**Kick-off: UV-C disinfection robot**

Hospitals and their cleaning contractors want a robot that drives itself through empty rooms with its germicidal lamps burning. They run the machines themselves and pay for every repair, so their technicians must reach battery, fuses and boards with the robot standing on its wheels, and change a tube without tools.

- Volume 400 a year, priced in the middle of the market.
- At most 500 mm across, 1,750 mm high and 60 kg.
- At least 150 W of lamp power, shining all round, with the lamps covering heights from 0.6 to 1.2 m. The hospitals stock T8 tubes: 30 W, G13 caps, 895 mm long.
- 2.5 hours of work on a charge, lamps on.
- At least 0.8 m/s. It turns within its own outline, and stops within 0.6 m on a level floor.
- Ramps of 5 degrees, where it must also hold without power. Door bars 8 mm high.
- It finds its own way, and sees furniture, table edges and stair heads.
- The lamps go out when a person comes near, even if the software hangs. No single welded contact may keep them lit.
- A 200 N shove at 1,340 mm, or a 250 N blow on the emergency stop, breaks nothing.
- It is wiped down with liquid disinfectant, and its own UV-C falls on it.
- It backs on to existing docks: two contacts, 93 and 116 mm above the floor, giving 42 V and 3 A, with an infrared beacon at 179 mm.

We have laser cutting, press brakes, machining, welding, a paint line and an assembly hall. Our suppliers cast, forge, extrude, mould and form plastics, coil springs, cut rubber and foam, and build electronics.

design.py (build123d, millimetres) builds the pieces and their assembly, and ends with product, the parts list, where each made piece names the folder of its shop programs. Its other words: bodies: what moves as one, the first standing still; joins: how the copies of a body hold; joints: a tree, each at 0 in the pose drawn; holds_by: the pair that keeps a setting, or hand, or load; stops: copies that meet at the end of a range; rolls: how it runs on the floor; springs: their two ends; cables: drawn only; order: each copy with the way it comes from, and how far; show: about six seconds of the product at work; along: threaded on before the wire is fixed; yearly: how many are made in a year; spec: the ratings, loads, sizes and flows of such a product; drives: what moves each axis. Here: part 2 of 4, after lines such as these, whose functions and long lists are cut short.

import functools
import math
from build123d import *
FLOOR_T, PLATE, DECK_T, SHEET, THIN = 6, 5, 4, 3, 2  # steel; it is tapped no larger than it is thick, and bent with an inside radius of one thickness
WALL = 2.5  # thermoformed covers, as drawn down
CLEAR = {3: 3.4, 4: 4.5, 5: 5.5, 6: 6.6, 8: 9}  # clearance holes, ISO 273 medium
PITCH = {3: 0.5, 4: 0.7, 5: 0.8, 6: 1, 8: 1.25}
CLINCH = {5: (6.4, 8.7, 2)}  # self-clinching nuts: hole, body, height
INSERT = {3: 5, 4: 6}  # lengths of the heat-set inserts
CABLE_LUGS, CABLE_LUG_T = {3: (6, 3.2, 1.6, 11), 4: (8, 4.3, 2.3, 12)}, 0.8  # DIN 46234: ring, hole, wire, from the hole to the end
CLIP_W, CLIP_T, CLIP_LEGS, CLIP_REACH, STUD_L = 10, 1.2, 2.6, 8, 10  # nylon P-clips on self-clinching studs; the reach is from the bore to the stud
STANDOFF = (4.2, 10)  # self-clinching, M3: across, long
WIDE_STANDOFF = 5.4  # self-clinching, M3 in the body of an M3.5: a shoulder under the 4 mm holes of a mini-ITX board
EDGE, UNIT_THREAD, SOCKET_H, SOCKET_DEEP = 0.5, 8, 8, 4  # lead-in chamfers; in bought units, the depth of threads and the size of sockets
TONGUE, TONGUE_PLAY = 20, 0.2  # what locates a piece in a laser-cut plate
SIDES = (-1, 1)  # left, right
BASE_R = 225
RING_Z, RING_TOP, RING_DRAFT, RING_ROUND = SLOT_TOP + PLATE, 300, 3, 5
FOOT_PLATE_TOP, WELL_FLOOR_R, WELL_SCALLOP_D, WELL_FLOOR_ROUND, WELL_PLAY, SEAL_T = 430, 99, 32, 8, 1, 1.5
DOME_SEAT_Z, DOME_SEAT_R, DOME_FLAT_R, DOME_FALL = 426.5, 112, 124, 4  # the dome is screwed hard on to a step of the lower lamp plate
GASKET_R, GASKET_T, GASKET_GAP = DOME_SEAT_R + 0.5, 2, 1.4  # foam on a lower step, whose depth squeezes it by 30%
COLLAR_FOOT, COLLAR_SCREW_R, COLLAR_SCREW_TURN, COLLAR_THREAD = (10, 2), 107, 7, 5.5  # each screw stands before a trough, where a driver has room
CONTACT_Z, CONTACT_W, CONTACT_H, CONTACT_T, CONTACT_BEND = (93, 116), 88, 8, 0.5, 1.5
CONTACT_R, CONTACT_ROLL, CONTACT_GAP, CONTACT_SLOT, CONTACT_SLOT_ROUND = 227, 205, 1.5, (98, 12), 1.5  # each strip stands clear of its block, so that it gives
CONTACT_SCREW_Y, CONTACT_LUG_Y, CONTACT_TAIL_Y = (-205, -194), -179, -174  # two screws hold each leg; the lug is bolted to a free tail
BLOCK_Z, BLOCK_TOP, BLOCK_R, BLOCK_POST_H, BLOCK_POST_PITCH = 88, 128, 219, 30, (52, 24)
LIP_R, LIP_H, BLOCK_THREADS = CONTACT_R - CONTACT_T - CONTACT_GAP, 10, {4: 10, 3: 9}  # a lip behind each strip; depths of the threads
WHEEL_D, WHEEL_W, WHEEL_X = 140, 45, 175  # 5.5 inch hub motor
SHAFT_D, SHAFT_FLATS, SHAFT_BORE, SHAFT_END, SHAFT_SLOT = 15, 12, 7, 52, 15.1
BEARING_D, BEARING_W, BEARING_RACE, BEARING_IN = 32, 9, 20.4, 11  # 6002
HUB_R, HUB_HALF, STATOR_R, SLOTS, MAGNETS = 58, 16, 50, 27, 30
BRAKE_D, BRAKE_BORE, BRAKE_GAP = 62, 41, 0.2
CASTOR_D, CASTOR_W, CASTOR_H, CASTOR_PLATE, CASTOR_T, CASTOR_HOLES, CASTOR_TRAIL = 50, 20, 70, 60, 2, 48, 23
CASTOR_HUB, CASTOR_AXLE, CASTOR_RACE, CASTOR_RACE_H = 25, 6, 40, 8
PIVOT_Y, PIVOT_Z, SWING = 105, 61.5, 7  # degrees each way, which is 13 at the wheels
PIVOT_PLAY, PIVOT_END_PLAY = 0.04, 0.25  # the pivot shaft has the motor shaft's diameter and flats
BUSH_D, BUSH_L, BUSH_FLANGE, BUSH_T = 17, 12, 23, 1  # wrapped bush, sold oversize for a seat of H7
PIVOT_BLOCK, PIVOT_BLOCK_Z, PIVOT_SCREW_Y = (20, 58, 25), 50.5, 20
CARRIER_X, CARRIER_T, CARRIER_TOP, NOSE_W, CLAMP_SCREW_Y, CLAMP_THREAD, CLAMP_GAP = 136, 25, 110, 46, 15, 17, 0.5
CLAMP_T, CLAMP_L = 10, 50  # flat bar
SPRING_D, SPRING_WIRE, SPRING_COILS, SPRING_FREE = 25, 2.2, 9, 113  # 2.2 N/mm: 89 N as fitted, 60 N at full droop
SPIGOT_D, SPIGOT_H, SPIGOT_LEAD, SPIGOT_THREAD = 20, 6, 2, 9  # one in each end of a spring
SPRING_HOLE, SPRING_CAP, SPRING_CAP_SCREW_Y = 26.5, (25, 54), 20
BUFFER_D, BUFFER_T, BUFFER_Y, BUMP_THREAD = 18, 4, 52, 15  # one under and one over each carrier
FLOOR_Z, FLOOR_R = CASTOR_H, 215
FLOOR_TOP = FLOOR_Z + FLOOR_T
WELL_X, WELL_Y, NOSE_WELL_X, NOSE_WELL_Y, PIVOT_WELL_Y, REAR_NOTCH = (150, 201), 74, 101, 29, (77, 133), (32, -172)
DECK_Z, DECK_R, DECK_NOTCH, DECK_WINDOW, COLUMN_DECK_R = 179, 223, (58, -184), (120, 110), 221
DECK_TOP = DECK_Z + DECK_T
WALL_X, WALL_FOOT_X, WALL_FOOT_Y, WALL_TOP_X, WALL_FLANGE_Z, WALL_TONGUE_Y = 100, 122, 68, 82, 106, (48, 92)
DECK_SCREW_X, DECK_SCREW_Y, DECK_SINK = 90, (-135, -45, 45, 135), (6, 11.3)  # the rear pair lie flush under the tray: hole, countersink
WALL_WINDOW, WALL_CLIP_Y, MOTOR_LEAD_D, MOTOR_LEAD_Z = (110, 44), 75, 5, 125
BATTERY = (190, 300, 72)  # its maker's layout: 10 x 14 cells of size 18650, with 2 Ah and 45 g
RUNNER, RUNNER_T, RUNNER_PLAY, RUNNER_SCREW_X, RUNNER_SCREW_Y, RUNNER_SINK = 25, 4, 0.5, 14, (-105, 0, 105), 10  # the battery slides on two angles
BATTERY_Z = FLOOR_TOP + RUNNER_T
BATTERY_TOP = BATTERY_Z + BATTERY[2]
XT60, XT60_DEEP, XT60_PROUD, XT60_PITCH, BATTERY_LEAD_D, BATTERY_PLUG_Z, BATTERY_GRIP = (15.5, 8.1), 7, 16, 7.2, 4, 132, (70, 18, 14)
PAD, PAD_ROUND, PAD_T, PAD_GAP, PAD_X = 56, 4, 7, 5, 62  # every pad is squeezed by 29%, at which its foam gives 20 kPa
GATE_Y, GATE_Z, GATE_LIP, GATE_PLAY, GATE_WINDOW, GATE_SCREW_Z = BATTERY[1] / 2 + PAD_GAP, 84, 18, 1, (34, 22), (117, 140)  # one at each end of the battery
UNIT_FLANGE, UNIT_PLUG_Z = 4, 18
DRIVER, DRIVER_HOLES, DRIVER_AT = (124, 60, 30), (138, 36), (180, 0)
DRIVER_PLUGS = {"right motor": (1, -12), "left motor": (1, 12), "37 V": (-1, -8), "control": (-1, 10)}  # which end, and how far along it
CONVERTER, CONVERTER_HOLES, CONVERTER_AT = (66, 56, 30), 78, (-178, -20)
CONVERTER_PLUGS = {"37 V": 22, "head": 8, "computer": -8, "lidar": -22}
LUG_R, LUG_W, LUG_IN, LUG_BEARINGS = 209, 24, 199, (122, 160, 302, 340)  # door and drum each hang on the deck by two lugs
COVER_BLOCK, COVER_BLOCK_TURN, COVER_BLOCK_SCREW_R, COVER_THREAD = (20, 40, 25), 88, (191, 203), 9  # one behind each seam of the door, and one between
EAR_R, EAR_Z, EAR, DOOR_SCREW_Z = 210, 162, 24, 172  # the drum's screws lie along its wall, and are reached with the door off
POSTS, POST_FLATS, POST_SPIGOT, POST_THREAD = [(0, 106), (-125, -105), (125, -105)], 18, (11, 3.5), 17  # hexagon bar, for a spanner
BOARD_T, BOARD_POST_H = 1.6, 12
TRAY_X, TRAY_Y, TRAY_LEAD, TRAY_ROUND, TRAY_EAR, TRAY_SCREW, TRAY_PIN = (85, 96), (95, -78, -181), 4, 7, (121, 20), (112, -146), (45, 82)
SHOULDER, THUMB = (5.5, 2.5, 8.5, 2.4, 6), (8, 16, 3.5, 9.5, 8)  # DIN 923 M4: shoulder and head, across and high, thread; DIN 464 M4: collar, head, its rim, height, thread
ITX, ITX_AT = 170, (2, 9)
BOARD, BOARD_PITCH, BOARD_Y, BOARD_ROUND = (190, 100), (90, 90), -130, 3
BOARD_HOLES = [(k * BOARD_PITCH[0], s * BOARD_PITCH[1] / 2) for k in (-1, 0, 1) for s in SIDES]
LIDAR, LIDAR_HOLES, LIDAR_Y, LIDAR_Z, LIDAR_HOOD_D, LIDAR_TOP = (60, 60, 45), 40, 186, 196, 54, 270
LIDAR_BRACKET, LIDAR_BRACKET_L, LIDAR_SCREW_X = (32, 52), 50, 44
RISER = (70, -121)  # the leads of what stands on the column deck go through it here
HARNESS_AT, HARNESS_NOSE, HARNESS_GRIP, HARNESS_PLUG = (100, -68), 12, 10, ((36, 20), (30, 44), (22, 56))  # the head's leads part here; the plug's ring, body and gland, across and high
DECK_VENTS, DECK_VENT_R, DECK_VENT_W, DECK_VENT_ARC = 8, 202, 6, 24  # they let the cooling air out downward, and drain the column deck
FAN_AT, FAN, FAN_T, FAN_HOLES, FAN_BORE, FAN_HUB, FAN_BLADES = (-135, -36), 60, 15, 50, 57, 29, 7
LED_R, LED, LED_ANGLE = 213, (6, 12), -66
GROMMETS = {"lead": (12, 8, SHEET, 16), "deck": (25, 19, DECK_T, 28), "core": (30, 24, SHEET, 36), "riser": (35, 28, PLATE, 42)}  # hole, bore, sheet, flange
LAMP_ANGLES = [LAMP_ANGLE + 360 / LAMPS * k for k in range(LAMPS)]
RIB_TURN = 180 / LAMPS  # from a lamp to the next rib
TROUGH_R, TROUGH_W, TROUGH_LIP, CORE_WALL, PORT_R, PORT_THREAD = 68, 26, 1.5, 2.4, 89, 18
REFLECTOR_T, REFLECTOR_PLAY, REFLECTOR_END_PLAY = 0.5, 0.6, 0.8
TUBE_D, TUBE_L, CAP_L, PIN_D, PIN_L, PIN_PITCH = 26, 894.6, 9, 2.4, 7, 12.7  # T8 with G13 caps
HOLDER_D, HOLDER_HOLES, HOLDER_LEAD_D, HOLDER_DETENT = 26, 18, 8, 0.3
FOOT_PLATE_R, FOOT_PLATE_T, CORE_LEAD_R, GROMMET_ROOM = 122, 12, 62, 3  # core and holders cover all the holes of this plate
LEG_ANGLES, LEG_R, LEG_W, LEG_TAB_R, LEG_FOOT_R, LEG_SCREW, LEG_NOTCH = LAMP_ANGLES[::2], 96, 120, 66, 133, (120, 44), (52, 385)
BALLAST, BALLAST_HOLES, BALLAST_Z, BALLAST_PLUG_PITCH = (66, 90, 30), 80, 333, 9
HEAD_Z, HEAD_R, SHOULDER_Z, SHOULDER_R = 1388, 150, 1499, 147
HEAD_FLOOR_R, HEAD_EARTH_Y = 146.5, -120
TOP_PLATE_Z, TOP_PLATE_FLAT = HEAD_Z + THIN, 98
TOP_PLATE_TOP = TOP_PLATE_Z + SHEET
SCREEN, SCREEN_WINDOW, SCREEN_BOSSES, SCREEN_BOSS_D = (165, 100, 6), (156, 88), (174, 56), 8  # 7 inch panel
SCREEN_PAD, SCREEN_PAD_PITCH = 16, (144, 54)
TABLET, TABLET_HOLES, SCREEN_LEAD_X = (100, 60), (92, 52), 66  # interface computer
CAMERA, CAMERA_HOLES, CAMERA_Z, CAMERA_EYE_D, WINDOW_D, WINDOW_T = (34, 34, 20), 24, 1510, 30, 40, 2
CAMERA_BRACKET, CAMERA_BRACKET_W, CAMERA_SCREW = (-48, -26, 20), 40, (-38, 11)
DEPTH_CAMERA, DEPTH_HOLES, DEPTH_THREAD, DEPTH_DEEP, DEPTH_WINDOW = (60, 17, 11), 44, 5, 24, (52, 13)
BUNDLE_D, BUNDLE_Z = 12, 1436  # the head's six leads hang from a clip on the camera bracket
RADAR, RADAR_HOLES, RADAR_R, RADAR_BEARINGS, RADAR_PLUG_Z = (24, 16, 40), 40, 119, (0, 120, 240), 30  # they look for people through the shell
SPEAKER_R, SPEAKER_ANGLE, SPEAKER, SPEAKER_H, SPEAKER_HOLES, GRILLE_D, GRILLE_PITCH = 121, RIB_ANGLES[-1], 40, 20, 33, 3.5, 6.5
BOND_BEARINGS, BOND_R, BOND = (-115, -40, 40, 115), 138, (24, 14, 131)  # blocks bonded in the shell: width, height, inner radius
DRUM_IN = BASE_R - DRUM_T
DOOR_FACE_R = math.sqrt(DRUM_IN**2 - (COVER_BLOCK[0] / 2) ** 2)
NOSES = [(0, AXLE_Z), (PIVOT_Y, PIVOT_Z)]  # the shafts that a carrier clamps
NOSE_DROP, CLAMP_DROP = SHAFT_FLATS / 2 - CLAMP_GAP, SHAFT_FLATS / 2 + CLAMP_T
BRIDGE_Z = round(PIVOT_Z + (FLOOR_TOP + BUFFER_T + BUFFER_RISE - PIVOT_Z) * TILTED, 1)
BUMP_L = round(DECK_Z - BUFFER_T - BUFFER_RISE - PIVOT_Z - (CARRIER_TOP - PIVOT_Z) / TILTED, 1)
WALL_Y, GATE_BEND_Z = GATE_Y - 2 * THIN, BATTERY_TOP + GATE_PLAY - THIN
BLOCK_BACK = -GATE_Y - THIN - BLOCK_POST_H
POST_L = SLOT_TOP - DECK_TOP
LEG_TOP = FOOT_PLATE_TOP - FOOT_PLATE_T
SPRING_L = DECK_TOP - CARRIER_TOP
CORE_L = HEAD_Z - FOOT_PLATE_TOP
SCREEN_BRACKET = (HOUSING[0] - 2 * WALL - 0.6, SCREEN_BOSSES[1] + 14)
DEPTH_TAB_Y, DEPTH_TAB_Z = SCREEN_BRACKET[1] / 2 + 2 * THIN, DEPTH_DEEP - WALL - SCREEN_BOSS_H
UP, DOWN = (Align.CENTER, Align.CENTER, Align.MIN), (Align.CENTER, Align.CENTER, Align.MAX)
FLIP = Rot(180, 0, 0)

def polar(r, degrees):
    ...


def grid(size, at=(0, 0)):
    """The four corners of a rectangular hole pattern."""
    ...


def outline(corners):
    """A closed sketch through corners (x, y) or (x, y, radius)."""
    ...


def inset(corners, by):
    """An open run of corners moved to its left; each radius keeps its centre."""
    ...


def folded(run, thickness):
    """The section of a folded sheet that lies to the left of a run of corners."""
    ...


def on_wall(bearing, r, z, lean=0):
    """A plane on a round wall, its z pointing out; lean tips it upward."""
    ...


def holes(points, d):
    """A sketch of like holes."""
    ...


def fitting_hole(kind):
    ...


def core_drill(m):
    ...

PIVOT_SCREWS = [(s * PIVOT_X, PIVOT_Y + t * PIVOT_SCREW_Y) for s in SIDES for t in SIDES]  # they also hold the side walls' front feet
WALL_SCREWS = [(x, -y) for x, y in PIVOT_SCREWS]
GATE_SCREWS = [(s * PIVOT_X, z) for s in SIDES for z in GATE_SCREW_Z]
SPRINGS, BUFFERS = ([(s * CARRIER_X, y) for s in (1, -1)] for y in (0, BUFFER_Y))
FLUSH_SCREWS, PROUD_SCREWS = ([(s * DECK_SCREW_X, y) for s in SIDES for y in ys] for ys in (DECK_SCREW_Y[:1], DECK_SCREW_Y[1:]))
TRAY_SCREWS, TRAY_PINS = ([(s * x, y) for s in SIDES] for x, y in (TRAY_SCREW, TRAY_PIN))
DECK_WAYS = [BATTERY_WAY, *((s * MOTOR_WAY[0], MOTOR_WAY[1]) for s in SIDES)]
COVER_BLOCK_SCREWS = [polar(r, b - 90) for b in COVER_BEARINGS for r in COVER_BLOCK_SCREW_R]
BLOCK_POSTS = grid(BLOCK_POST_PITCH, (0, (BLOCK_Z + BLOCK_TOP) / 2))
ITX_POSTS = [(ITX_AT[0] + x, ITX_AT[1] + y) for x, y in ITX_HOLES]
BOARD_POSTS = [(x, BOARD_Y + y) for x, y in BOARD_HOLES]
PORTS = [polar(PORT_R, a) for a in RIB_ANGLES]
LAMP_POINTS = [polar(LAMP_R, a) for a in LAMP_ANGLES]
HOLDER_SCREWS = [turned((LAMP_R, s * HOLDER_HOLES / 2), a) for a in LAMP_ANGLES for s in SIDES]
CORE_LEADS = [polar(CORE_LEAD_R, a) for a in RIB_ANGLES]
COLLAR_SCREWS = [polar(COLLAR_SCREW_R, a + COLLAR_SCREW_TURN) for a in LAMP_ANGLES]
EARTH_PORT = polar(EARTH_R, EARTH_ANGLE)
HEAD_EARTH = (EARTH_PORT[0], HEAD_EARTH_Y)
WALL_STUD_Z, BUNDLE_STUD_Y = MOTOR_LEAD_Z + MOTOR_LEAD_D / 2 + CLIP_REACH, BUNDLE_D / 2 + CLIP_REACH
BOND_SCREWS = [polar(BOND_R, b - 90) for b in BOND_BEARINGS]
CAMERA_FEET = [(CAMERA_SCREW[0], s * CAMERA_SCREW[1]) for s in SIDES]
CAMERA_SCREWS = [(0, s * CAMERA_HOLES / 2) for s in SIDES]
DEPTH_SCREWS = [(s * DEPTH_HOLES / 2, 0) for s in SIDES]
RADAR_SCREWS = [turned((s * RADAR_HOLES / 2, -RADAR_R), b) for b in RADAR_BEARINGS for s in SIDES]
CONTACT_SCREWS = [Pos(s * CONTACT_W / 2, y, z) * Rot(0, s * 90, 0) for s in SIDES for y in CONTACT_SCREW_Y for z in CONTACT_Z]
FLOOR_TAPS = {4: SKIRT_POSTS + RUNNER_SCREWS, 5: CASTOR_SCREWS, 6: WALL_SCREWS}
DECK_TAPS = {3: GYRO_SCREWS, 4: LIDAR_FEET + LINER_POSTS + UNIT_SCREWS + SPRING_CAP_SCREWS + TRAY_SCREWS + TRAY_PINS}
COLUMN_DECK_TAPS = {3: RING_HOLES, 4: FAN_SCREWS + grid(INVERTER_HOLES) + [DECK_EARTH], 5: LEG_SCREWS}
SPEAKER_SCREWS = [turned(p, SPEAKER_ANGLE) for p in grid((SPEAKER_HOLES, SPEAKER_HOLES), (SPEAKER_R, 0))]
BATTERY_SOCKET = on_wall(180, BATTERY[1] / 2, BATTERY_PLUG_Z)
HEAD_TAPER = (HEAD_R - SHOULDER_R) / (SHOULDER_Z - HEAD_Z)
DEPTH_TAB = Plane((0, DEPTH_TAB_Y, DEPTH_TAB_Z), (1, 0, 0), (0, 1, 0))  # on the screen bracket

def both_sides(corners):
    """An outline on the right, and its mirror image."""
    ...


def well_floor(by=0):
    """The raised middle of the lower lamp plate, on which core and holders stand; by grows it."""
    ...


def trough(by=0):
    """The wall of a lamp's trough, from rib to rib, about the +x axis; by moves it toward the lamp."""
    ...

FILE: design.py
def make_bond_block():
    """Bonded inside the head shell, here on its -y side; it stands on z = 0."""
    width, height, inner = BOND
    foot = HEAD_R - THIN * HEAD_TAPER - WALL - 0.05
    with BuildPart() as block:
        Cone(foot, foot - height * HEAD_TAPER, height, align=UP)
        with Locations((0, -inner)):
            Box(width, HEAD_R, height, align=(Align.CENTER, Align.MAX, Align.MIN), mode=Mode.INTERSECT)
        fillet(block.edges().filter_by(Axis.Z).group_by(Axis.Y)[-1], 4)
        with Locations((0, -BOND_R)):
            Cylinder(2.5, INSERT[4] + 3, align=UP, mode=Mode.SUBTRACT)
    return block.part


def make_camera_window():
    with BuildPart() as window:
        Cylinder(WINDOW_D / 2, WINDOW_T, align=UP)
    return window.part


def make_head_floor():
    with BuildPart() as floor:
        with BuildSketch():
            Circle(HEAD_FLOOR_R)
            for points, d in ((LAMP_POINTS, HOLDER_D + 2), (PORTS, CLEAR[6]), (BOND_SCREWS + [EARTH_PORT], CLEAR[4]), (SPEAKER_SCREWS + RADAR_SCREWS, 3), ([HEAD_EARTH], 4),
                              (CORE_LEADS, GROMMETS["lead"][3] + 2), ([(0, 0)], GROMMETS["core"][3] + 2), (CAMERA_FEET, CLEAR[4])):
                add(holes(points, d), mode=Mode.SUBTRACT)
            with Locations(polar(SPEAKER_R, SPEAKER_ANGLE)):  # speaker grille
                Circle(GRILLE_D / 2, mode=Mode.SUBTRACT)
                for ring in (1, 2):
                    with PolarLocations(ring * GRILLE_PITCH, 6 * ring):
                        Circle(GRILLE_D / 2, mode=Mode.SUBTRACT)
        extrude(amount=THIN)
    return floor.part


def lamp_plate_holes():
    """What both lamp plates have: the core's screws, the holders' screws and leads, and the ways for the harness."""
    with BuildSketch() as pattern:
        for points, d in ((PORTS, CLEAR[6]), ([EARTH_PORT], CLEAR[4]), (HOLDER_SCREWS, CLEAR[3]), (LAMP_POINTS, HOLDER_LEAD_D + 0.5),
                          (CORE_LEADS, GROMMETS["lead"][0]), ([(0, 0)], GROMMETS["core"][0])):
            add(holes(points, d))
    return pattern.sketch


def make_upper_lamp_plate():
    with BuildPart() as plate:
        with BuildSketch():
            add(outline([(*polar(TOP_PLATE_FLAT / math.cos(math.radians(RIB_TURN)), a), 20) for a in LAMP_ANGLES]))
            add(lamp_plate_holes(), mode=Mode.SUBTRACT)
            add(holes(CAMERA_FEET, 3), mode=Mode.SUBTRACT)
        extrude(amount=SHEET)
    return plate.part


def grommet_pockets():
    """They lie inside the core, and leave the lower lamp plate as thick as the grommets take."""
    with BuildSketch() as pockets:
        for points, kind in ((CORE_LEADS, "lead"), ([(0, 0)], "core")):
            add(holes(points, GROMMETS[kind][3] + 2 * GROMMET_ROOM))
    return pockets.sketch


def make_lower_lamp_plate():
    """Three steps, from the rim: for the gasket, for the dome, and the well's floor."""
    seat = DOME_SEAT_Z - LEG_TOP
    with BuildPart() as plate:
        Cylinder(FOOT_PLATE_R, seat - GASKET_GAP, align=UP)
        Cylinder(DOME_SEAT_R, seat, align=UP)
        extrude(well_floor(), FOOT_PLATE_T)
        extrude(lamp_plate_holes(), FOOT_PLATE_T, mode=Mode.SUBTRACT)
        extrude(Plane.XY.offset(SHEET) * grommet_pockets(), FOOT_PLATE_T, mode=Mode.SUBTRACT)
        with Locations(*[(*p, seat) for p in COLLAR_SCREWS]):
            add(blind_thread(3, COLLAR_THREAD), mode=Mode.SUBTRACT)
    return plate.part


def make_reflector():
    lip, foot, *_ = trough(0.05)
    end = Vector(lip) + (Vector(foot[:2]) - Vector(lip)).normalized() * REFLECTOR_PLAY
    back = [(end.X, end.Y), foot, (foot[0], -foot[1], foot[2]), (end.X, -end.Y)]
    with BuildPart() as reflector:
        extrude(outline(back + inset(back, REFLECTOR_T)[::-1]), CORE_L - SEAL_T - REFLECTOR_END_PLAY)
    return reflector.part


def make_pedestal_leg():
    run = [(LEG_TAB_R, LEG_TOP - SHEET), (LEG_R, LEG_TOP - SHEET), (LEG_R, RING_Z), (LEG_FOOT_R, RING_Z)]
    port = polar(PORT_R, RIB_TURN)
    with BuildPart() as leg:
        extrude(Plane.XZ * folded(run, SHEET), LEG_W / 2, both=True)
        with BuildSketch(Plane.YZ):  # lets the lamp leads in, and leaves two tabs
            with Locations((0, LEG_NOTCH[1])):
                RectangleRounded(LEG_NOTCH[0], LEG_TOP, 6, align=(Align.CENTER, Align.MIN))
        extrude(amount=LEG_FOOT_R, mode=Mode.SUBTRACT)
        for (x, y), m in ((port, 6), (LEG_SCREW, 5)):
            extrude(holes([(x, s * y) for s in SIDES], CLEAR[m]), LEG_TOP, mode=Mode.SUBTRACT)
        extrude(Plane.YZ * holes([(s * BALLAST_HOLES / 2, BALLAST_Z) for s in SIDES], 3), LEG_FOOT_R, mode=Mode.SUBTRACT)
    return leg.part


def make_camera_bracket():
    toe, web, tip = CAMERA_BRACKET
    run = [(toe, TOP_PLATE_TOP), (web + THIN, TOP_PLATE_TOP), (web + THIN, CAMERA_Z - THIN), (tip, CAMERA_Z - THIN)]
    with BuildPart() as bracket:
        extrude(Plane.XZ * folded(run, THIN), CAMERA_BRACKET_W / 2, both=True)
        extrude(holes(CAMERA_FEET + CAMERA_SCREWS, CLEAR[3]), CAMERA_Z, mode=Mode.SUBTRACT)
        extrude(Plane.YZ * holes([(-BUNDLE_STUD_Y, BUNDLE_Z)], 4), toe, mode=Mode.SUBTRACT)
    return bracket.part


def make_screen_bracket():
    with BuildPart() as bracket:
        with BuildSketch():
            RectangleRounded(*SCREEN_BRACKET, 3)
            add(holes(grid(SCREEN_BOSSES), CLEAR[3]), mode=Mode.SUBTRACT)
            add(holes(grid(TABLET_HOLES), STANDOFF[0]), mode=Mode.SUBTRACT)
            with Locations((SCREEN_LEAD_X, 0)):
                SlotOverall(36, 10, rotation=90, mode=Mode.SUBTRACT)
        extrude(amount=THIN)
        tab = [(SCREEN_BRACKET[1] / 2 - THIN, 0), (DEPTH_TAB_Y, 0), (DEPTH_TAB_Y, DEPTH_TAB_Z + DEPTH_CAMERA[1] / 2)]
        extrude(Plane.YZ * folded(tab, THIN), DEPTH_CAMERA[0] / 2, both=True)  # carries the depth camera
        extrude(DEPTH_TAB * holes(DEPTH_SCREWS, CLEAR[3]), -THIN, mode=Mode.SUBTRACT)
    return bracket.part


# ================================================================ chassis, all of it
def tongue_slots(y, t):
    """In a plate of thickness t; the side walls' tongues bear on their outer sides."""
    with BuildSketch() as slots:
        with Locations(*grid((2 * (WALL_X + THIN) + TONGUE_PLAY - t, 2 * y))):
            Rectangle(t, TONGUE + TONGUE_PLAY)
    return slots.sketch


def make_floor_plate():
    ear, rim, notch = WELL_X[0], BASE_R + 10, (TONGUE + TONGUE_PLAY) / 2
    wells = [(rim, -WELL_Y), (ear, -WELL_Y, 6), (ear, -NOSE_WELL_Y, 6), (NOSE_WELL_X, -NOSE_WELL_Y, 6), (NOSE_WELL_X, NOSE_WELL_Y, 6), (ear, NOSE_WELL_Y, 6),  # wheel and motor
             (ear, PIVOT_WELL_Y[0], 6), (WALL_FOOT_X, PIVOT_WELL_Y[0], 1), (WALL_FOOT_X, PIVOT_Y - notch, 1), (WALL_X - 2, PIVOT_Y - notch, 3),  # pivot, and the notch for its block
             (WALL_X - 2, PIVOT_Y + notch, 3), (WALL_FOOT_X, PIVOT_Y + notch, 1), (WALL_FOOT_X, PIVOT_WELL_Y[1], 3), (rim, PIVOT_WELL_Y[1])]
    with BuildPart() as plate:
        with BuildSketch():
            Circle(FLOOR_R)
            add(both_sides(wells), mode=Mode.SUBTRACT)
            with Locations((0, REAR_NOTCH[1])):  # clears the skirt's two fittings and their leads
                RectangleRounded(2 * REAR_NOTCH[0], FLOOR_R, 6, align=(Align.CENTER, Align.MAX), mode=Mode.SUBTRACT)
            add(tongue_slots(WALL_TONGUE_Y[0], FLOOR_T), mode=Mode.SUBTRACT)
            add(holes(PIVOT_SCREWS, CLEAR[6]), mode=Mode.SUBTRACT)
            for m, points in FLOOR_TAPS.items():
                add(holes(points, m), mode=Mode.SUBTRACT)
        extrude(amount=FLOOR_T)
    return plate.part


def make_side_wall():
    run = [(WALL_TOP_X, DECK_Z - THIN), (WALL_X, DECK_Z - THIN), (WALL_X, FLOOR_TOP), (WALL_FOOT_X, FLOOR_TOP)]
    ends = [(WALL_FOOT_X, GATE_Y), (WALL_X, GATE_Y), (WALL_X, -GATE_Y), (WALL_FOOT_X, -GATE_Y)]
    low, high = FLOOR_TOP + 5 * THIN, DECK_Z - 5 * THIN
    with BuildPart() as wall:
        extrude(Plane.XZ * folded(run, THIN), WALL_Y, both=True)
        extrude(Plane.XY.offset(WALL_FLANGE_Z) * folded(ends, THIN), GATE_BEND_Z - WALL_FLANGE_Z)  # end flanges, for the gates
        with BuildSketch(Plane.YZ):
            with Locations((0, low)):  # the foot is cut away beside the motor, and the top flange round two tongues
                RectangleRounded(2 * WALL_FOOT_Y, FLOOR_TOP, 4, align=(Align.CENTER, Align.MAX))
            with Locations(*[(s * WALL_TONGUE_Y[1], high) for s in SIDES]):
                RectangleRounded(TONGUE + 6 * THIN, FLOOR_TOP, 4, align=(Align.CENTER, Align.MIN))
            with Locations((0, (FLOOR_TOP + DECK_Z) / 2)):  # air for the battery
                RectangleRounded(*WALL_WINDOW, 10)
            add(holes([(s * WALL_CLIP_Y, WALL_STUD_Z) for s in SIDES], 4))  # the front one takes the stud of a cable clip
        extrude(amount=WALL_FOOT_X, mode=Mode.SUBTRACT)
        with BuildSketch(Plane.YZ.offset(WALL_X)):  # tongues into floor plate and deck
            for y, foot, top in ((WALL_TONGUE_Y[0], FLOOR_Z + 1, low + THIN), (WALL_TONGUE_Y[1], high - THIN, DECK_TOP - EDGE)):
                with Locations(*[(s * y, (foot + top) / 2) for s in SIDES]):
                    RectangleRounded(TONGUE, top - foot, 1.5)
        extrude(amount=THIN)
        extrude(holes([(x, y) for x, y in PIVOT_SCREWS + WALL_SCREWS if x > 0], CLEAR[6]), FLOOR_TOP + THIN, mode=Mode.SUBTRACT)
        extrude(holes([(DECK_SCREW_X, y) for y in DECK_SCREW_Y], CLINCH[5][0]), DECK_Z, mode=Mode.SUBTRACT)
        extrude(Plane.XZ * holes(GATE_SCREWS[2:], CLINCH[5][0]), GATE_Y, both=True, mode=Mode.SUBTRACT)
    return wall.part


def make_battery_runner():
    """An angle along y, with its corner on the axis."""
    with BuildPart() as runner:
        with BuildSketch(Plane.XZ):
            Rectangle(RUNNER, RUNNER_T, align=Align.MIN)
            Rectangle(RUNNER_T, RUNNER, align=Align.MIN)
        extrude(amount=BATTERY[1] / 2, both=True)
        with Locations(*[(RUNNER_SCREW_X, y, RUNNER_T) for y in RUNNER_SCREW_Y]):
            CounterSinkHole(CLEAR[4] / 2, RUNNER_SINK / 2, RUNNER_T, 90)
    return runner.part


def make_battery_gate():
    """The front one. Its lip holds the battery down, and the rear one carries the contact block."""
    lip = BATTERY_TOP + GATE_PLAY
    with BuildPart() as gate:
        extrude(Plane.YZ * folded([(GATE_Y - GATE_LIP, lip), (GATE_Y, lip), (GATE_Y, GATE_Z)], THIN), BATTERY[0] / 2, both=True)
        with BuildSketch(Plane.XZ.offset(-GATE_Y)):
            with Locations((0, WALL_FLANGE_Z)):  # its wings pass over the skirt
                RectangleRounded(2 * WALL_FOOT_X, GATE_BEND_Z - WALL_FLANGE_Z, 4, align=(Align.CENTER, Align.MIN))
        extrude(amount=-THIN)
        with BuildSketch(Plane.XZ.offset(-GATE_Y)):
            with Locations((0, BATTERY_PLUG_Z)):  # passes the battery's plug
                RectangleRounded(*GATE_WINDOW, 5)
            add(holes(GATE_SCREWS, CLEAR[5]))
            add(holes(BLOCK_POSTS, CLEAR[4]))
        extrude(amount=-THIN, mode=Mode.SUBTRACT)
    return gate.part


def make_foam_pad(size=PAD):
    with BuildPart() as pad:
        with BuildSketch():
            RectangleRounded(size, size, PAD_ROUND)
        extrude(amount=PAD_T)
    return pad.part


def make_screen_pad():
    return make_foam_pad(SCREEN_PAD)


def make_electronics_deck():
    with BuildPart() as deck:
        with BuildSketch():
            Circle(DECK_R)
            with Locations((0, DECK_NOTCH[1])):  # passes the drum's rear fittings and their leads
                RectangleRounded(2 * DECK_NOTCH[0], DECK_R, 8, align=(Align.CENTER, Align.MAX), mode=Mode.SUBTRACT)
            with Locations(ITX_AT):  # air for the computer
                RectangleRounded(*DECK_WINDOW, 10, mode=Mode.SUBTRACT)
            add(tongue_slots(WALL_TONGUE_Y[1], DECK_T), mode=Mode.SUBTRACT)
            for points, d in ((PROUD_SCREWS, CLEAR[5]), (BUFFERS, CLEAR[6]), (POSTS, POST_SPIGOT[0] + TONGUE_PLAY), (COVER_BLOCK_SCREWS, CLEAR[4]), (DECK_WAYS, GROMMETS["deck"][0]),
                              (SPRINGS, SPRING_HOLE)):
                add(holes(points, d), mode=Mode.SUBTRACT)
            for m, points in DECK_TAPS.items():
                add(holes(points, m), mode=Mode.SUBTRACT)
        extrude(amount=DECK_T)
        with Locations(*[(*p, DECK_T) for p in FLUSH_SCREWS]):
            CounterSinkHole(DECK_SINK[0] / 2, DECK_SINK[1] / 2, DECK_T, 90)
    return deck.part


def make_electronics_tray():
    """Its narrow part runs between the heads of the deck screws."""
    (narrow, wide), (front, step, rear), (ear, ear_w), fork = TRAY_X, TRAY_Y, TRAY_EAR, SHOULDER[0] / 2 + TONGUE_PLAY
    (pin_x, pin_y), ear_y = TRAY_PIN, TRAY_SCREW[1]
    half = [(pin_x - fork - TRAY_LEAD, front, 2), (pin_x - fork, front - TRAY_LEAD, 2), (pin_x - fork, pin_y - fork, 2.5),
            (pin_x + fork, pin_y - fork, 2.5), (pin_x + fork, front - TRAY_LEAD, 2), (pin_x + fork + TRAY_LEAD, front, 2),
            (narrow, front, TRAY_ROUND), (narrow, step, 3), (wide, step, 3), (wide, ear_y + ear_w / 2, 3), (ear, ear_y + ear_w / 2, 6),
            (ear, ear_y - ear_w / 2, 6), (wide, ear_y - ear_w / 2, 3), (wide, rear, 3)]
    with BuildPart() as tray:
        with BuildSketch():
            add(outline(half + [(-x, y, r) for x, y, r in half[::-1]]))
            with Locations(ITX_AT):  # air for the computer
                RectangleRounded(*DECK_WINDOW, 10, mode=Mode.SUBTRACT)
            add([holes(ITX_POSTS, WIDE_STANDOFF), holes(BOARD_POSTS, STANDOFF[0]), holes(TRAY_SCREWS, CLEAR[4])], mode=Mode.SUBTRACT)
        extrude(amount=THIN)
    return tray.part


def make_column_deck():
    with BuildPart() as deck:
        with BuildSketch():
            Circle(COLUMN_DECK_R)
            for points, d in ((POSTS, POST_SPIGOT[0] + TONGUE_PLAY), ([FAN_AT], FAN_BORE), ([RISER], GROMMETS["riser"][0]), ([HARNESS_AT], fitting_hole("harness"))):
                add(holes(points, d), mode=Mode.SUBTRACT)
            vent = Edge.make_three_point_arc(*[polar(DECK_VENT_R, k * DECK_VENT_ARC / 2) for k in (-1, 0, 1)])
            with PolarLocations(0, DECK_VENTS, 180 / DECK_VENTS):
                SlotArc(vent, DECK_VENT_W, mode=Mode.SUBTRACT)
            for m, points in COLUMN_DECK_TAPS.items():
                add(holes(points, m), mode=Mode.SUBTRACT)
        extrude(amount=PLATE)
    return deck.part


def make_lidar_bracket():
    half = [(LIDAR_BRACKET[1], DECK_TOP), (LIDAR_BRACKET[0] - THIN, DECK_TOP), (LIDAR_BRACKET[0] - THIN, LIDAR_Z - THIN)]
    with BuildPart() as bracket:
        extrude(Plane.XZ * folded([(-x, z) for x, z in half] + half[::-1], THIN), LIDAR_BRACKET_L / 2, both=True)
        extrude(holes([(s * LIDAR_SCREW_X, 0) for s in SIDES], CLEAR[4]), LIDAR_Z, mode=Mode.SUBTRACT)
        extrude(holes(grid((LIDAR_HOLES, LIDAR_HOLES)), CLEAR[3]), LIDAR_Z, mode=Mode.SUBTRACT)
    return bracket.part


def make_control_board():
    with BuildPart() as board:
        with BuildSketch():
            RectangleRounded(*BOARD, BOARD_ROUND)
            add(holes(BOARD_HOLES, 3.2), mode=Mode.SUBTRACT)
        extrude(amount=BOARD_T)
    return board.part


def blind_thread(m, depth):
    """A tapped hole from z = 0 downward, with the drilled hole beyond it."""
    with BuildPart() as hole:
        Cylinder(m / 2, depth, align=DOWN)
        Cylinder(core_drill(m) / 2, depth + 3 * PITCH[m], align=DOWN)
    return hole.part


def hexagon_bar(length):
    with BuildPart() as bar:
        with BuildSketch():
            RegularPolygon(POST_FLATS / 2, 6, major_radius=False)
        extrude(amount=length)
    return bar.part


def make_post():
    """Its spigots locate the two decks."""
    d, spigot = POST_SPIGOT
    with BuildPart() as post:
        add(hexagon_bar(POST_L))
        with Locations((0, 0, -spigot)):
            Cylinder(d / 2, POST_L + 2 * spigot, align=UP)
        ends = post.edges().filter_by(GeomType.CIRCLE).group_by(Axis.Z)
        chamfer(ends[0] + ends[-1], EDGE)
        with Locations(Pos(0, 0, -spigot) * FLIP, Pos(0, 0, POST_L + spigot)):
            add(blind_thread(8, POST_THREAD), mode=Mode.SUBTRACT)
    return post.part


def make_bump_stop():
    with BuildPart() as stop:
        add(hexagon_bar(BUMP_L))
        with Locations((0, 0, BUMP_L)):
            add(blind_thread(6, BUMP_THREAD), mode=Mode.SUBTRACT)
    return stop.part


def make_pivot_shaft():
    """It lies along z, with its middle on the origin."""
    with BuildPart() as shaft:
        Cylinder((SHAFT_D - PIVOT_PLAY) / 2, 2 * CARRIER_X + CARRIER_T)
        chamfer(shaft.edges().filter_by(GeomType.CIRCLE), EDGE)
        with Locations(*[(s * (SHAFT_FLATS + SHAFT_D) / 2, 0, t * CARRIER_X) for s in SIDES for t in SIDES]):
            Box(SHAFT_D, SHAFT_D, CARRIER_T, mode=Mode.SUBTRACT)
    return shaft.part


def make_pivot_block():
    """Its bore lies on the x axis, and its tongue stands in a notch of the floor plate."""
    thick, long, high = PIVOT_BLOCK
    with BuildPart() as block:
        with Locations((0, 0, PIVOT_BLOCK_Z - PIVOT_Z)):
            Box(thick, long, FLOOR_Z - PIVOT_BLOCK_Z, align=UP)
            Box(thick, TONGUE, high, align=UP)
        Cylinder(BUSH_D / 2, thick, rotation=(0, 90, 0), mode=Mode.SUBTRACT)  # H7
        chamfer(block.edges().filter_by(GeomType.CIRCLE).sort_by(Axis.X)[-1], EDGE)
        extrude(holes([(0, s * PIVOT_SCREW_Y) for s in SIDES], 6), high, both=True, mode=Mode.SUBTRACT)  # M6
    return block.part


def make_wheel_carrier():
    """An arm of the swing axle, with a nose for the motor's shaft and one for the pivot's. Its origin lies on the floor, under the motor."""
    with BuildPart() as carrier:
        with Locations((0, PIVOT_Y / 2, CARRIER_TOP)):
            Box(CARRIER_T, PIVOT_Y + NOSE_W, CARRIER_TOP - BRIDGE_Z, align=DOWN)
        for y, z in NOSES:
            with Locations((0, y, CARRIER_TOP)):
                Box(CARRIER_T, NOSE_W, CARRIER_TOP - z + NOSE_DROP, align=DOWN)
            with Locations((0, y, z + SHAFT_FLATS / 2)):  # takes the shaft by its upper flat
                Box(CARRIER_T, SHAFT_SLOT, SHAFT_FLATS, align=DOWN, mode=Mode.SUBTRACT)
            with Locations(*[Pos(0, y + s * CLAMP_SCREW_Y, z - NOSE_DROP) * FLIP for s in SIDES]):
                add(blind_thread(6, CLAMP_THREAD), mode=Mode.SUBTRACT)
        with Locations((0, 0, CARRIER_TOP)):
            add(blind_thread(4, SPIGOT_THREAD), mode=Mode.SUBTRACT)
    return carrier.part


def make_shaft_clamp():
    with BuildPart() as clamp:
        with BuildSketch():
            Rectangle(CARRIER_T, CLAMP_L)
            add(holes([(0, s * CLAMP_SCREW_Y) for s in SIDES], CLEAR[6]), mode=Mode.SUBTRACT)
        extrude(amount=CLAMP_T)
    return clamp.part


def make_ring(outer, inner, height):
    with BuildPart() as ring:
        Cylinder(outer / 2, height, align=UP)
        Cylinder(inner / 2, height, align=UP, mode=Mode.SUBTRACT)
    return ring.part


def make_buffer():
    with BuildPart() as buffer:
        Cylinder(BUFFER_D / 2, BUFFER_T, align=UP)
    return buffer.part


def make_spring_spigot():
    with BuildPart() as spigot:
        add(make_ring(SPIGOT_D, CLEAR[4], SPIGOT_H))
        chamfer(spigot.edges().filter_by(GeomType.CIRCLE).group_by(Axis.Z)[-1].sort_by(SortBy.RADIUS)[-1], SPIGOT_LEAD)
    return spigot.part

def make_spring_cap():
    with BuildPart() as cap:
        with BuildSketch():
            RectangleRounded(*SPRING_CAP, 6)
            Circle(2, mode=Mode.SUBTRACT)  # M4, for the spigot
            add(holes([(0, s * SPRING_CAP_SCREW_Y) for s in SIDES], CLEAR[4]), mode=Mode.SUBTRACT)
        extrude(amount=DECK_T)
    return cap.part


def make_wheel_spring():
    return make_ring(SPRING_D, SPRING_D - 2 * SPRING_WIRE, SPRING_L)


def make_drum_lug():
    """Welded inside drum and door, here on the -y side."""
    with BuildPart() as lug:
        with BuildSketch() as plan:
            Circle(DRUM_IN)
            with Locations((0, -LUG_IN)):
                Rectangle(LUG_W, BASE_R, align=(Align.CENTER, Align.MAX), mode=Mode.INTERSECT)
            fillet(plan.vertices().group_by(Axis.Y)[-1], 5)
        extrude(amount=THIN)
    return lug.part


def make_drum_ear():
    """Welded on edge inside each end of the drum, which lies toward +x; its nut stands on the origin."""
    edge = math.sqrt(DRUM_IN**2 - (COVER_BLOCK[0] / 2 + THIN) ** 2) - EAR_R
    with BuildPart() as ear:
        with BuildSketch():
            add(outline([(edge, -EAR / 2), (edge, EAR / 2), (edge - EAR, EAR / 2, 5), (edge - EAR, -EAR / 2, 5)]))
            Circle(CLINCH[5][0] / 2, mode=Mode.SUBTRACT)
        extrude(amount=THIN)
    return ear.part


def make_cover_block():
    """Hangs under the deck, here on its -y side."""
    wide, long, high = COVER_BLOCK
    with BuildPart() as block:
        with Locations((0, long / 2 - DOOR_FACE_R, DECK_Z)):
            Box(wide, long, high, align=DOWN)
        with Locations(*[(0, -r, DECK_Z) for r in COVER_BLOCK_SCREW_R], on_wall(0, DOOR_FACE_R, DOOR_SCREW_Z).location):
            add(blind_thread(4, COVER_THREAD), mode=Mode.SUBTRACT)
        extrude(Plane.YZ * holes([(-EAR_R, EAR_Z)], CLEAR[5]), wide, both=True, mode=Mode.SUBTRACT)
    return block.part


# ================================================================ charging contacts
def block_plan(r):
    with BuildSketch() as plan:
        Circle(r)
        with Locations((0, BLOCK_BACK)):
            Rectangle(CONTACT_W, BASE_R, align=(Align.CENTER, Align.MAX), mode=Mode.INTERSECT)
    return plan.sketch


def on_block_back(y):
    """The seats of the block's four standoffs, their z pointing forward."""
    return [Pos(x, y, z) * Rot(-90, 0, 0) for x, z in BLOCK_POSTS]


def make_contact_block():
    with BuildPart() as block:
        extrude(Plane.XY.offset(BLOCK_Z) * block_plan(BLOCK_R), BLOCK_TOP - BLOCK_Z)
        for z in CONTACT_Z:
            extrude(Plane.XY.offset(z) * block_plan(LIP_R), LIP_H / 2, both=True)
        for m, seats in ((4, on_block_back(BLOCK_BACK)), (3, CONTACT_SCREWS)):
            with Locations(*seats):
                add(blind_thread(m, BLOCK_THREADS[m]), mode=Mode.SUBTRACT)
    return block.part


def make_charging_contact():
    r, x = CONTACT_R - CONTACT_T, CONTACT_W / 2
    y = -math.sqrt(r * r - x * x)
    back = [(x, CONTACT_TAIL_Y), (x, y, CONTACT_BEND), (0, y + x * x / y, CONTACT_ROLL), (-x, y, CONTACT_BEND), (-x, BLOCK_BACK - 1)]
    with BuildPart() as contact:
        extrude(outline(back + inset(back, CONTACT_T)[::-1]), CONTACT_H / 2, both=True)
        extrude(Plane.YZ * holes([(y, 0) for y in (*CONTACT_SCREW_Y, CONTACT_LUG_Y)], CLEAR[3]), CONTACT_W, both=True, mode=Mode.SUBTRACT)
    return contact.part


# ================================================================ bought: fasteners
CAP_HEAD = {3: 5.5, 4: 7, 5: 8.5, 6: 10, 8: 13}  # ISO 4762
BUTTON_HEAD = {3: 5.7, 4: 7.6}  # ISO 7380
HEX_KEY = {3: 2.5, 4: 3, 5: 4, 6: 5, 8: 6}
LOCK_NUT = {3: (5.5, 2.4, 4), 4: (7, 3.2, 5)}  # ISO 10511: across flats, hexagon, height
STANDOFF_HEX = {3: (5.5, 6), 4: (7, 8)}  # across flats, female thread
HEX_HEAD = {4: (7, 2.8)}  # ISO 4017: across flats, height
SUNK_HEAD = 2.24  # ISO 10642, in diameters


@functools.cache
def make_screw(standard, m, length):
    cap = standard == "ISO4762"
    head, height, key = (CAP_HEAD[m], m, HEX_KEY[m]) if cap else (BUTTON_HEAD[m], 0.55 * m, HEX_KEY[m] * 0.8)
    with BuildPart() as screw:
        with BuildSketch(Plane.XZ):
            with BuildLine():
                Polyline((0, height), (0, -length), (0.4 * m, -length), (m / 2, 0.1 * m - length), (m / 2, 0), (head / 2, 0), (head / 2, height * (0.9 if cap else 0.15)))
                if cap:
                    Polyline((head / 2, 0.9 * height), (0.45 * head, height), (0, height))
                else:
                    RadiusArc((head / 2, 0.15 * height), (0.62 * key, height), -0.62 * head)
                    Line((0.62 * key, height), (0, height))
            make_face()
        revolve(axis=Axis.Z)
        with BuildSketch(Plane.XY.offset(height)):
            RegularPolygon(key / 2, 6, major_radius=False)
        extrude(amount=-0.55 * height, mode=Mode.SUBTRACT)
    return screw.part


def make_sunk_screw(m, length):
    """Its origin lies in the top of its head."""
    head = SUNK_HEAD * m / 2
    with BuildPart() as screw:
        with BuildSketch(Plane.XZ):
            Polygon((0, 0), (0, -length), (0.4 * m, -length), (m / 2, 0.1 * m - length), (m / 2, m / 2 - head), (head, 0), align=None)
        revolve(axis=Axis.Z)
        with BuildSketch():
            RegularPolygon(0.4 * HEX_KEY[m], 6, major_radius=False)
        extrude(amount=-0.44 * m, mode=Mode.SUBTRACT)
    return screw.part


def shank(m, length):
    with BuildPart() as body:
        Cylinder(m / 2, length, align=DOWN)
        chamfer(body.edges().group_by(Axis.Z)[0], 0.1 * m)
    return body.part


def make_hex_screw(m, length):
    flats, height = HEX_HEAD[m]
    with BuildPart() as screw:
        with BuildSketch():
            RegularPolygon(flats / 2, 6, major_radius=False)
        extrude(amount=height)
        add(shank(m, length))
    return screw.part


def make_shoulder_screw():
    shoulder, long, head, high, length = SHOULDER
    with BuildPart() as screw:
        Cylinder(shoulder / 2, long, align=UP)
        with Locations((0, 0, long + high)):
            Cylinder(head / 2, high, align=DOWN)
            Box(head, 1.2, high / 2, align=DOWN, mode=Mode.SUBTRACT)
        add(shank(4, length))
    return screw.part


def make_thumb_screw():
    collar, head, rim, high, length = THUMB
    with BuildPart() as screw:
        Cylinder(collar / 2, high, align=UP)
        with Locations((0, 0, high)):
            Cylinder(head / 2, rim, align=DOWN)
            with PolarLocations(head / 2, 24):  # knurl
                Cylinder(0.5, rim, align=DOWN, mode=Mode.SUBTRACT)
        add(shank(4, length))
    return screw.part


def make_clinch_nut(m):
    hole, body, height = CLINCH[m]
    with BuildPart() as nut:
        Cylinder(body / 2, height, align=UP)
        Cylinder(hole / 2, 0.9, align=DOWN)
        Cylinder(m / 2, 4 * height, mode=Mode.SUBTRACT)
    return nut.part


def make_stud(m):
    with BuildPart() as stud:
        Cylinder(m / 2, STUD_L, align=UP)
        chamfer(stud.edges().group_by(Axis.Z)[-1], 0.12 * m)
    return stud.part


def make_lock_nut(m):
    flats, hexagon, height = LOCK_NUT[m]
    with BuildPart() as nut:
        with BuildSketch():
            RegularPolygon(flats / 2, 6, major_radius=False)
        extrude(amount=hexagon)
        Cylinder(0.47 * flats, height, align=UP)
        fillet(nut.edges().group_by(Axis.Z)[-1], 0.12 * m)
        Cylinder(m / 2, height, align=UP, mode=Mode.SUBTRACT)
    return nut.part


def make_cable_lug(m):
    """Its wire leaves along +x."""
    ring, hole, wire, length = CABLE_LUGS[m]
    with BuildPart() as lug:
        with BuildSketch():
            Circle(ring / 2)
            Rectangle(length - 4, wire, align=(Align.MIN, Align.CENTER))
            Circle(hole / 2, mode=Mode.SUBTRACT)
        extrude(amount=CABLE_LUG_T)
        with BuildSketch(Plane.YZ.offset(length)):
            with Locations((0, wire / 2 + CABLE_LUG_T + 0.05)):
                Circle(wire / 2 + CABLE_LUG_T)
                Circle(wire / 2, mode=Mode.SUBTRACT)
        extrude(amount=-5)
    return lug.part


def make_cable_clip(d):
    """Its stud stands on the origin, and the cable runs along y at -x."""
    centre = (-d / 2 - CLIP_REACH, d / 2 + CLIP_T)
    with BuildPart() as clip:
        with BuildSketch(Plane.XZ):
            with Locations(centre):
                Circle(d / 2 + CLIP_T)
            with Locations((centre[0], 0)):  # the two legs, screwed shut
                Rectangle(CLIP_W / 2 - centre[0], CLIP_LEGS, align=(Align.MIN, Align.MIN))
            with Locations(centre):
                Circle(d / 2, mode=Mode.SUBTRACT)
        extrude(amount=CLIP_W / 2, both=True)
        fillet(clip.edges().filter_by(Axis.Z).group_by(Axis.X)[-1], 0.4 * CLIP_W)
        Cylinder(2.2, CLIP_LEGS, align=UP, mode=Mode.SUBTRACT)
    return clip.part


def make_insert(m):
    with BuildPart() as insert:
        Cylinder((m + 1) / 2, INSERT[m], align=DOWN)
        Cylinder(m / 2, INSERT[m], align=DOWN, mode=Mode.SUBTRACT)
    return insert.part


def make_standoff(m, length, stud=6):
    flats, depth = STANDOFF_HEX[m]
    with BuildPart() as standoff:
        with BuildSketch():
            RegularPolygon(flats / 2, 6, major_radius=False, rotation=30)
        extrude(amount=length)
        Cylinder(m / 2, stud, align=DOWN)
        with Locations((0, 0, length)):
            Cylinder(m / 2, depth, align=DOWN, mode=Mode.SUBTRACT)
    return standoff.part


def make_grommet(kind):
    hole, bore, sheet, flange = GROMMETS[kind]
    with BuildPart() as grommet:
        with Locations((0, 0, 1), (0, 0, -sheet - 1)):
            Cylinder(flange / 2, 2)
        fillet(grommet.edges().filter_by(GeomType.CIRCLE), 0.8)
        Cylinder(hole / 2, sheet, align=DOWN)
        Cylinder(bore / 2, 4 * sheet + 8, mode=Mode.SUBTRACT)
    return grommet.part


def make_bush():
    with BuildPart() as bush:
        Cylinder(BUSH_D / 2, BUSH_L - BUSH_T, align=DOWN)
        Cylinder(BUSH_FLANGE / 2, BUSH_T, align=UP)
        Cylinder(SHAFT_D / 2, 3 * BUSH_L, mode=Mode.SUBTRACT)
        chamfer(bush.edges().filter_by(GeomType.CIRCLE).group_by(Axis.Z)[0], 0.3)
    return bush.part


# ================================================================ bought: hub motor. Its axle is z, and the shaft points to +z
def make_hub_shaft():
    with BuildPart() as shaft:
        with Locations((0, 0, SHAFT_END)):
            Cylinder(SHAFT_D / 2, SHAFT_END + BEARING_IN + BEARING_W - 0.5, align=DOWN)
        Cylinder(SHAFT_D / 2 + 2, 2 * BEARING_IN)  # the bearings' shoulders and the stator's seat
        with Locations(*[(s * (SHAFT_FLATS + SHAFT_D) / 2, 0, WHEEL_X - CARRIER_X - CARRIER_T / 2) for s in SIDES]):
            Box(SHAFT_D, SHAFT_D, SHAFT_END, align=UP, mode=Mode.SUBTRACT)
        with Locations((0, 0, SHAFT_END)):  # the cable's way to the windings
            Cylinder(SHAFT_BORE / 2, SHAFT_END - 4, align=DOWN, mode=Mode.SUBTRACT)
        with Locations(Pos(0, 0, 7) * Rot(90, 0, 0)):
            Cylinder(2.5, SHAFT_D, align=UP, mode=Mode.SUBTRACT)
    return shaft.part


def make_hub_stator():
    with BuildPart() as stator:
        with BuildSketch():
            Circle(STATOR_R)
            Circle(STATOR_R - 18, mode=Mode.SUBTRACT)
            with PolarLocations(STATOR_R - 5, SLOTS):
                Rectangle(14, 3.5, mode=Mode.SUBTRACT)
        extrude(amount=BEARING_IN, both=True)
        Cylinder(STATOR_R - 18, 4)
        Cylinder(SHAFT_D / 2 + 2, 4, mode=Mode.SUBTRACT)
    return stator.part


def make_hub_winding():
    with BuildPart() as winding:  # the coils' end turns
        with BuildSketch():
            Circle(STATOR_R - 13)
            with PolarLocations(STATOR_R - 8.5, SLOTS, 180 / SLOTS):
                Rectangle(11, 7.5)
            Circle(STATOR_R - 16, mode=Mode.SUBTRACT)
        extrude(amount=4)
    return winding.part


def make_hub_encoder():
    with BuildPart() as encoder:
        Cylinder(28, BOARD_T, align=UP)
        Cylinder(SHAFT_D / 2 + 2, BOARD_T, align=UP, mode=Mode.SUBTRACT)
        with Locations((18, 0, BOARD_T)):
            Box(6, 6, 2, align=UP)
    return encoder.part


def make_hub_brake():
    """Coil, springs and pressure plate, on the stator's web."""
    return make_ring(BRAKE_D, SHAFT_D + 4, BEARING_IN - 2 - BRAKE_GAP)  # drawn released and as one


def make_hub_brake_disc():
    return make_ring(BRAKE_D, BRAKE_BORE, HUB_HALF - BEARING_IN)


def make_hub_rotor():
    with BuildPart() as rotor:
        Cylinder(HUB_R, 2 * HUB_HALF)
        Cylinder(STATOR_R + 3.6, 2 * HUB_HALF, mode=Mode.SUBTRACT)
        with PolarLocations(STATOR_R + 2.4, MAGNETS):
            Box(3.6, 9, 2 * BEARING_IN)
    return rotor.part


def make_hub_cover(bore):
    with BuildPart() as cover:
        with Locations((0, 0, HUB_HALF)):
            Cylinder(HUB_R, 4, align=UP)
        with Locations((0, 0, BEARING_IN)):
            Cylinder(BEARING_D / 2 + 4, BEARING_W + 2, align=UP)
            Cylinder(BEARING_D / 2, BEARING_W, align=UP, mode=Mode.SUBTRACT)
            Cylinder(BEARING_D / 2 - 3, BEARING_W + 0.5, align=UP, mode=Mode.SUBTRACT)
        if bore:
            Cylinder(bore / 2, WHEEL_W, align=UP, mode=Mode.SUBTRACT)
        with Locations((0, 0, HUB_HALF + 4)):
            with PolarLocations(HUB_R - 4, 6):
                Cylinder(3, 2, align=UP)  # heads of the cover's screws
    return cover.part


def make_hub_tyre():
    with BuildPart() as tyre:
        Cylinder(WHEEL_D / 2, WHEEL_W)
        fillet(tyre.edges().filter_by(GeomType.CIRCLE), 8)
        Cylinder(HUB_R, WHEEL_W, mode=Mode.SUBTRACT)
    return tyre.part


# ================================================================ bought: castor. Its plate seats on z = 0, and the wheel trails at -x
CASTOR_CROWN, CASTOR_AXLE_Z = -CASTOR_T - CASTOR_RACE_H, CASTOR_D / 2 - CASTOR_H
CASTOR_HUB_AT = Location((-CASTOR_TRAIL, 0, CASTOR_AXLE_Z), (90, 0, 0))


def make_castor_plate():
    with BuildPart() as plate:
        with BuildSketch():
            RectangleRounded(CASTOR_PLATE, CASTOR_PLATE, 5)
            add(holes(grid((CASTOR_HOLES, CASTOR_HOLES)), 6.2), mode=Mode.SUBTRACT)
        extrude(amount=-CASTOR_T)
        with Locations((0, 0, -CASTOR_T)):
            Cone(0.46 * CASTOR_RACE, 0.36 * CASTOR_RACE, 0.48 * CASTOR_RACE_H, align=DOWN)  # upper ball race
            Cylinder(CASTOR_AXLE / 2 + 1, CASTOR_RACE_H + CASTOR_T + 0.2, align=DOWN)  # king pin
        with Locations((0, 0, CASTOR_CROWN - CASTOR_T - 0.2)):
            Cone(0.6 * CASTOR_AXLE, CASTOR_AXLE, 0.3 * CASTOR_AXLE, align=DOWN)
    return plate.part


def make_castor_fork():
    with BuildPart() as fork:
        with BuildSketch(Plane.YZ):  # a crown and two legs
            with Locations((0, CASTOR_CROWN - CASTOR_H)):
                RectangleRounded(CASTOR_HUB + 2 * CASTOR_T, 2 * CASTOR_H, 2.5 * CASTOR_T)
                RectangleRounded(CASTOR_HUB, 2 * CASTOR_H - 2 * CASTOR_T, 1.5 * CASTOR_T, mode=Mode.SUBTRACT)
        extrude(amount=CASTOR_D, both=True)
        toe, half = CASTOR_AXLE_Z - 8, CASTOR_RACE / 2
        side = [(half, CASTOR_CROWN), (-half, CASTOR_CROWN), (-CASTOR_TRAIL - 10, toe, 7), (-CASTOR_TRAIL + 4, toe, 7), (half, CASTOR_CROWN - CASTOR_RACE_H)]
        extrude(Plane.XZ * outline(side), CASTOR_D, both=True, mode=Mode.INTERSECT)
        with Locations((0, 0, CASTOR_CROWN)):
            Cone(half, 0.46 * CASTOR_RACE, 0.5 * CASTOR_RACE_H, align=UP)  # lower ball race
            Cylinder(CASTOR_AXLE / 2 + 1.1, 3 * CASTOR_RACE_H, mode=Mode.SUBTRACT)
        with Locations(CASTOR_HUB_AT):
            Cylinder(CASTOR_AXLE / 2, CASTOR_HUB + 2 * CASTOR_T)
        for s in SIDES:  # the axle bolt's head and nut
            with BuildSketch(Plane((-CASTOR_TRAIL, s * (CASTOR_HUB / 2 + CASTOR_T), CASTOR_AXLE_Z), (1, 0, 0), (0, s, 0))):
                RegularPolygon(0.8 * CASTOR_AXLE, 6, major_radius=False)
            extrude(amount=0.65 * CASTOR_AXLE)
    return fork.part


def make_castor_wheel():
    with BuildPart() as wheel:
        with Locations(CASTOR_HUB_AT):
            Cylinder(CASTOR_D / 2, CASTOR_W)
        fillet(wheel.edges().filter_by(GeomType.CIRCLE), 0.16 * CASTOR_W)
        with Locations(*[CASTOR_HUB_AT * Pos(0, 0, s * CASTOR_W / 2) for s in SIDES]):
            Cylinder(0.33 * CASTOR_D, 0.6 * CASTOR_W, mode=Mode.SUBTRACT)
        with Locations(CASTOR_HUB_AT):
            Cylinder(CASTOR_AXLE + 1.5, CASTOR_HUB - 0.4)
            Cylinder(CASTOR_AXLE / 2 + 0.1, 2 * CASTOR_HUB, mode=Mode.SUBTRACT)
    return wheel.part


# ================================================================ bought: lamps
def make_lamp_glass():
    with BuildPart() as glass:
        with Locations((0, 0, CAP_L)):
            Cylinder(TUBE_D / 2, TUBE_L - 2 * CAP_L, align=UP)
            Cylinder(TUBE_D / 2 - 1, TUBE_L - 2 * CAP_L, align=UP, mode=Mode.SUBTRACT)
    return glass.part


def make_lamp_cap():
    with BuildPart() as cap:  # G13
        Cylinder(TUBE_D / 2, CAP_L, align=UP)
        with GridLocations(0, PIN_PITCH, 1, 2):
            Cylinder(PIN_D / 2, PIN_L, align=DOWN)
        with Locations((0, 0, CAP_L)):
            Cone(6, 3, 14, align=UP)  # stem
        with Locations((0, 0, CAP_L + 14)):
            Box(3, 14, 8, align=UP)  # electrode
    return cap.part


def make_lamp_holder(length, hand):
    groove = PIN_D + 0.1
    with BuildPart() as holder:  # G13: the pins go in through the slot, and turn past a spring contact to the groove's end
        Cylinder(HOLDER_D / 2, length, align=UP)
        with BuildSketch(Plane.XY.offset(length)):
            for start in (0, 180):
                SlotArc(Edge.make_three_point_arc(*[polar(PIN_PITCH / 2, start - hand * a) for a in (0, 45, 90)]), groove)
            with Locations((-PIN_PITCH / 2, 0)):
                Rectangle(HOLDER_D, groove, align=(Align.MIN, Align.CENTER))
            with PolarLocations((PIN_PITCH + PIN_D) / 2 + 1 - HOLDER_DETENT, 2, -hand * 77):
                Circle(1, mode=Mode.SUBTRACT)
        extrude(amount=-PIN_L - 0.5, mode=Mode.SUBTRACT)
        with GridLocations(0, HOLDER_HOLES, 1, 2):
            Cylinder(1.5, UNIT_THREAD, align=UP, mode=Mode.SUBTRACT)
        Cylinder(HOLDER_LEAD_D / 2, SHEET + 1, align=DOWN)  # locates it, and bushes the hole for its lead
        Cylinder(2.5, 2 * (SHEET + 1), mode=Mode.SUBTRACT)  # push-in terminals
    return holder.part


def make_led_strip():
    with BuildPart() as strip:
        with BuildSketch(Plane.XZ):
            with Locations((LED_R, 0)):
                RectangleRounded(*LED, 1, align=(Align.MAX, Align.MIN))
        revolve(axis=Axis.Z, revolution_arc=358)
    return strip.part


# ================================================================ bought: electrics
def xt60():
    """The keyed section of an XT60 plug."""
    x, y = XT60[0] / 2, XT60[1] / 2
    return outline([(-x, -y), (x - y / 2, -y), (x, -y / 2), (x, y / 2), (x - y / 2, y), (-x, y)])


def make_battery():
    wide, high, deep = BATTERY_GRIP
    with BuildPart() as battery:
        Box(*BATTERY, align=UP)
        fillet(battery.edges(), 4)
        extrude(Pos(0, 0, -BATTERY_Z) * BATTERY_SOCKET.location * xt60(), -XT60_DEEP, mode=Mode.SUBTRACT)
        with Locations((0, BATTERY[1] / 2 - deep, high / 2)):  # a grip, with a lip for the fingers
            Box(wide, deep, high, align=(Align.CENTER, Align.MIN, Align.MIN), mode=Mode.SUBTRACT)
            Box(wide, deep - 4, 1.5 * high, align=(Align.CENTER, Align.MIN, Align.MIN), mode=Mode.SUBTRACT)
    return battery.part


def make_battery_plug():
    with BuildPart() as plug:
        with BuildSketch(Plane.XY.offset(-XT60_DEEP)):
            add(xt60())
            with GridLocations(XT60_PITCH, 0, 2, 1):  # each core runs on into its contact
                Circle(BATTERY_LEAD_D / 2, mode=Mode.SUBTRACT)
        extrude(amount=XT60_DEEP + XT60_PROUD)
    return plug.part


def make_cased_unit(size, screws, m, flange, sockets, fins=0):
    """A case that stands on z = 0, on a flange with screw holes. Its sockets are sunk into its faces."""
    with BuildPart() as unit:
        with BuildSketch():
            RectangleRounded(max(size[0], 2 * max(x for x, _ in screws) + 3 * m), max(size[1], 2 * max(y for _, y in screws) + 3 * m), 3)
            add(holes(screws, CLEAR[m]), mode=Mode.SUBTRACT)
        extrude(amount=flange)
        with BuildSketch():
            RectangleRounded(*size[:2], 3)
        extrude(amount=size[2])
        if fins:
            with Locations((0, 0, size[2])):
                with GridLocations(size[0] / (fins + 1), 0, fins, 1):
                    Box(3, size[1], 4, mode=Mode.SUBTRACT)
        with Locations(*sockets):
            Box(*[2 * SOCKET_DEEP] * 3, mode=Mode.SUBTRACT)
    return unit.part


def driver_plug(name, out=0):
    end, along = DRIVER_PLUGS[name]
    return end * (DRIVER[0] / 2 + out), along, UNIT_PLUG_Z


def converter_plug(name, out=0):
    return CONVERTER_PLUGS[name], CONVERTER[1] / 2 + out, UNIT_PLUG_Z


def make_servo_driver():
    return make_cased_unit(DRIVER, grid(DRIVER_HOLES), 4, UNIT_FLANGE, [driver_plug(name) for name in DRIVER_PLUGS], 14)


def make_converter():
    return make_cased_unit(CONVERTER, [(s * CONVERTER_HOLES / 2, 0) for s in SIDES], 4, UNIT_FLANGE, [converter_plug(name) for name in CONVERTER_PLUGS])


def make_presence_sensor():
    return make_cased_unit(RADAR, [(s * RADAR_HOLES / 2, 0) for s in SIDES], 3, THIN, [(s * RADAR[0] / 4, RADAR[1] / 2, RADAR_PLUG_Z) for s in SIDES])
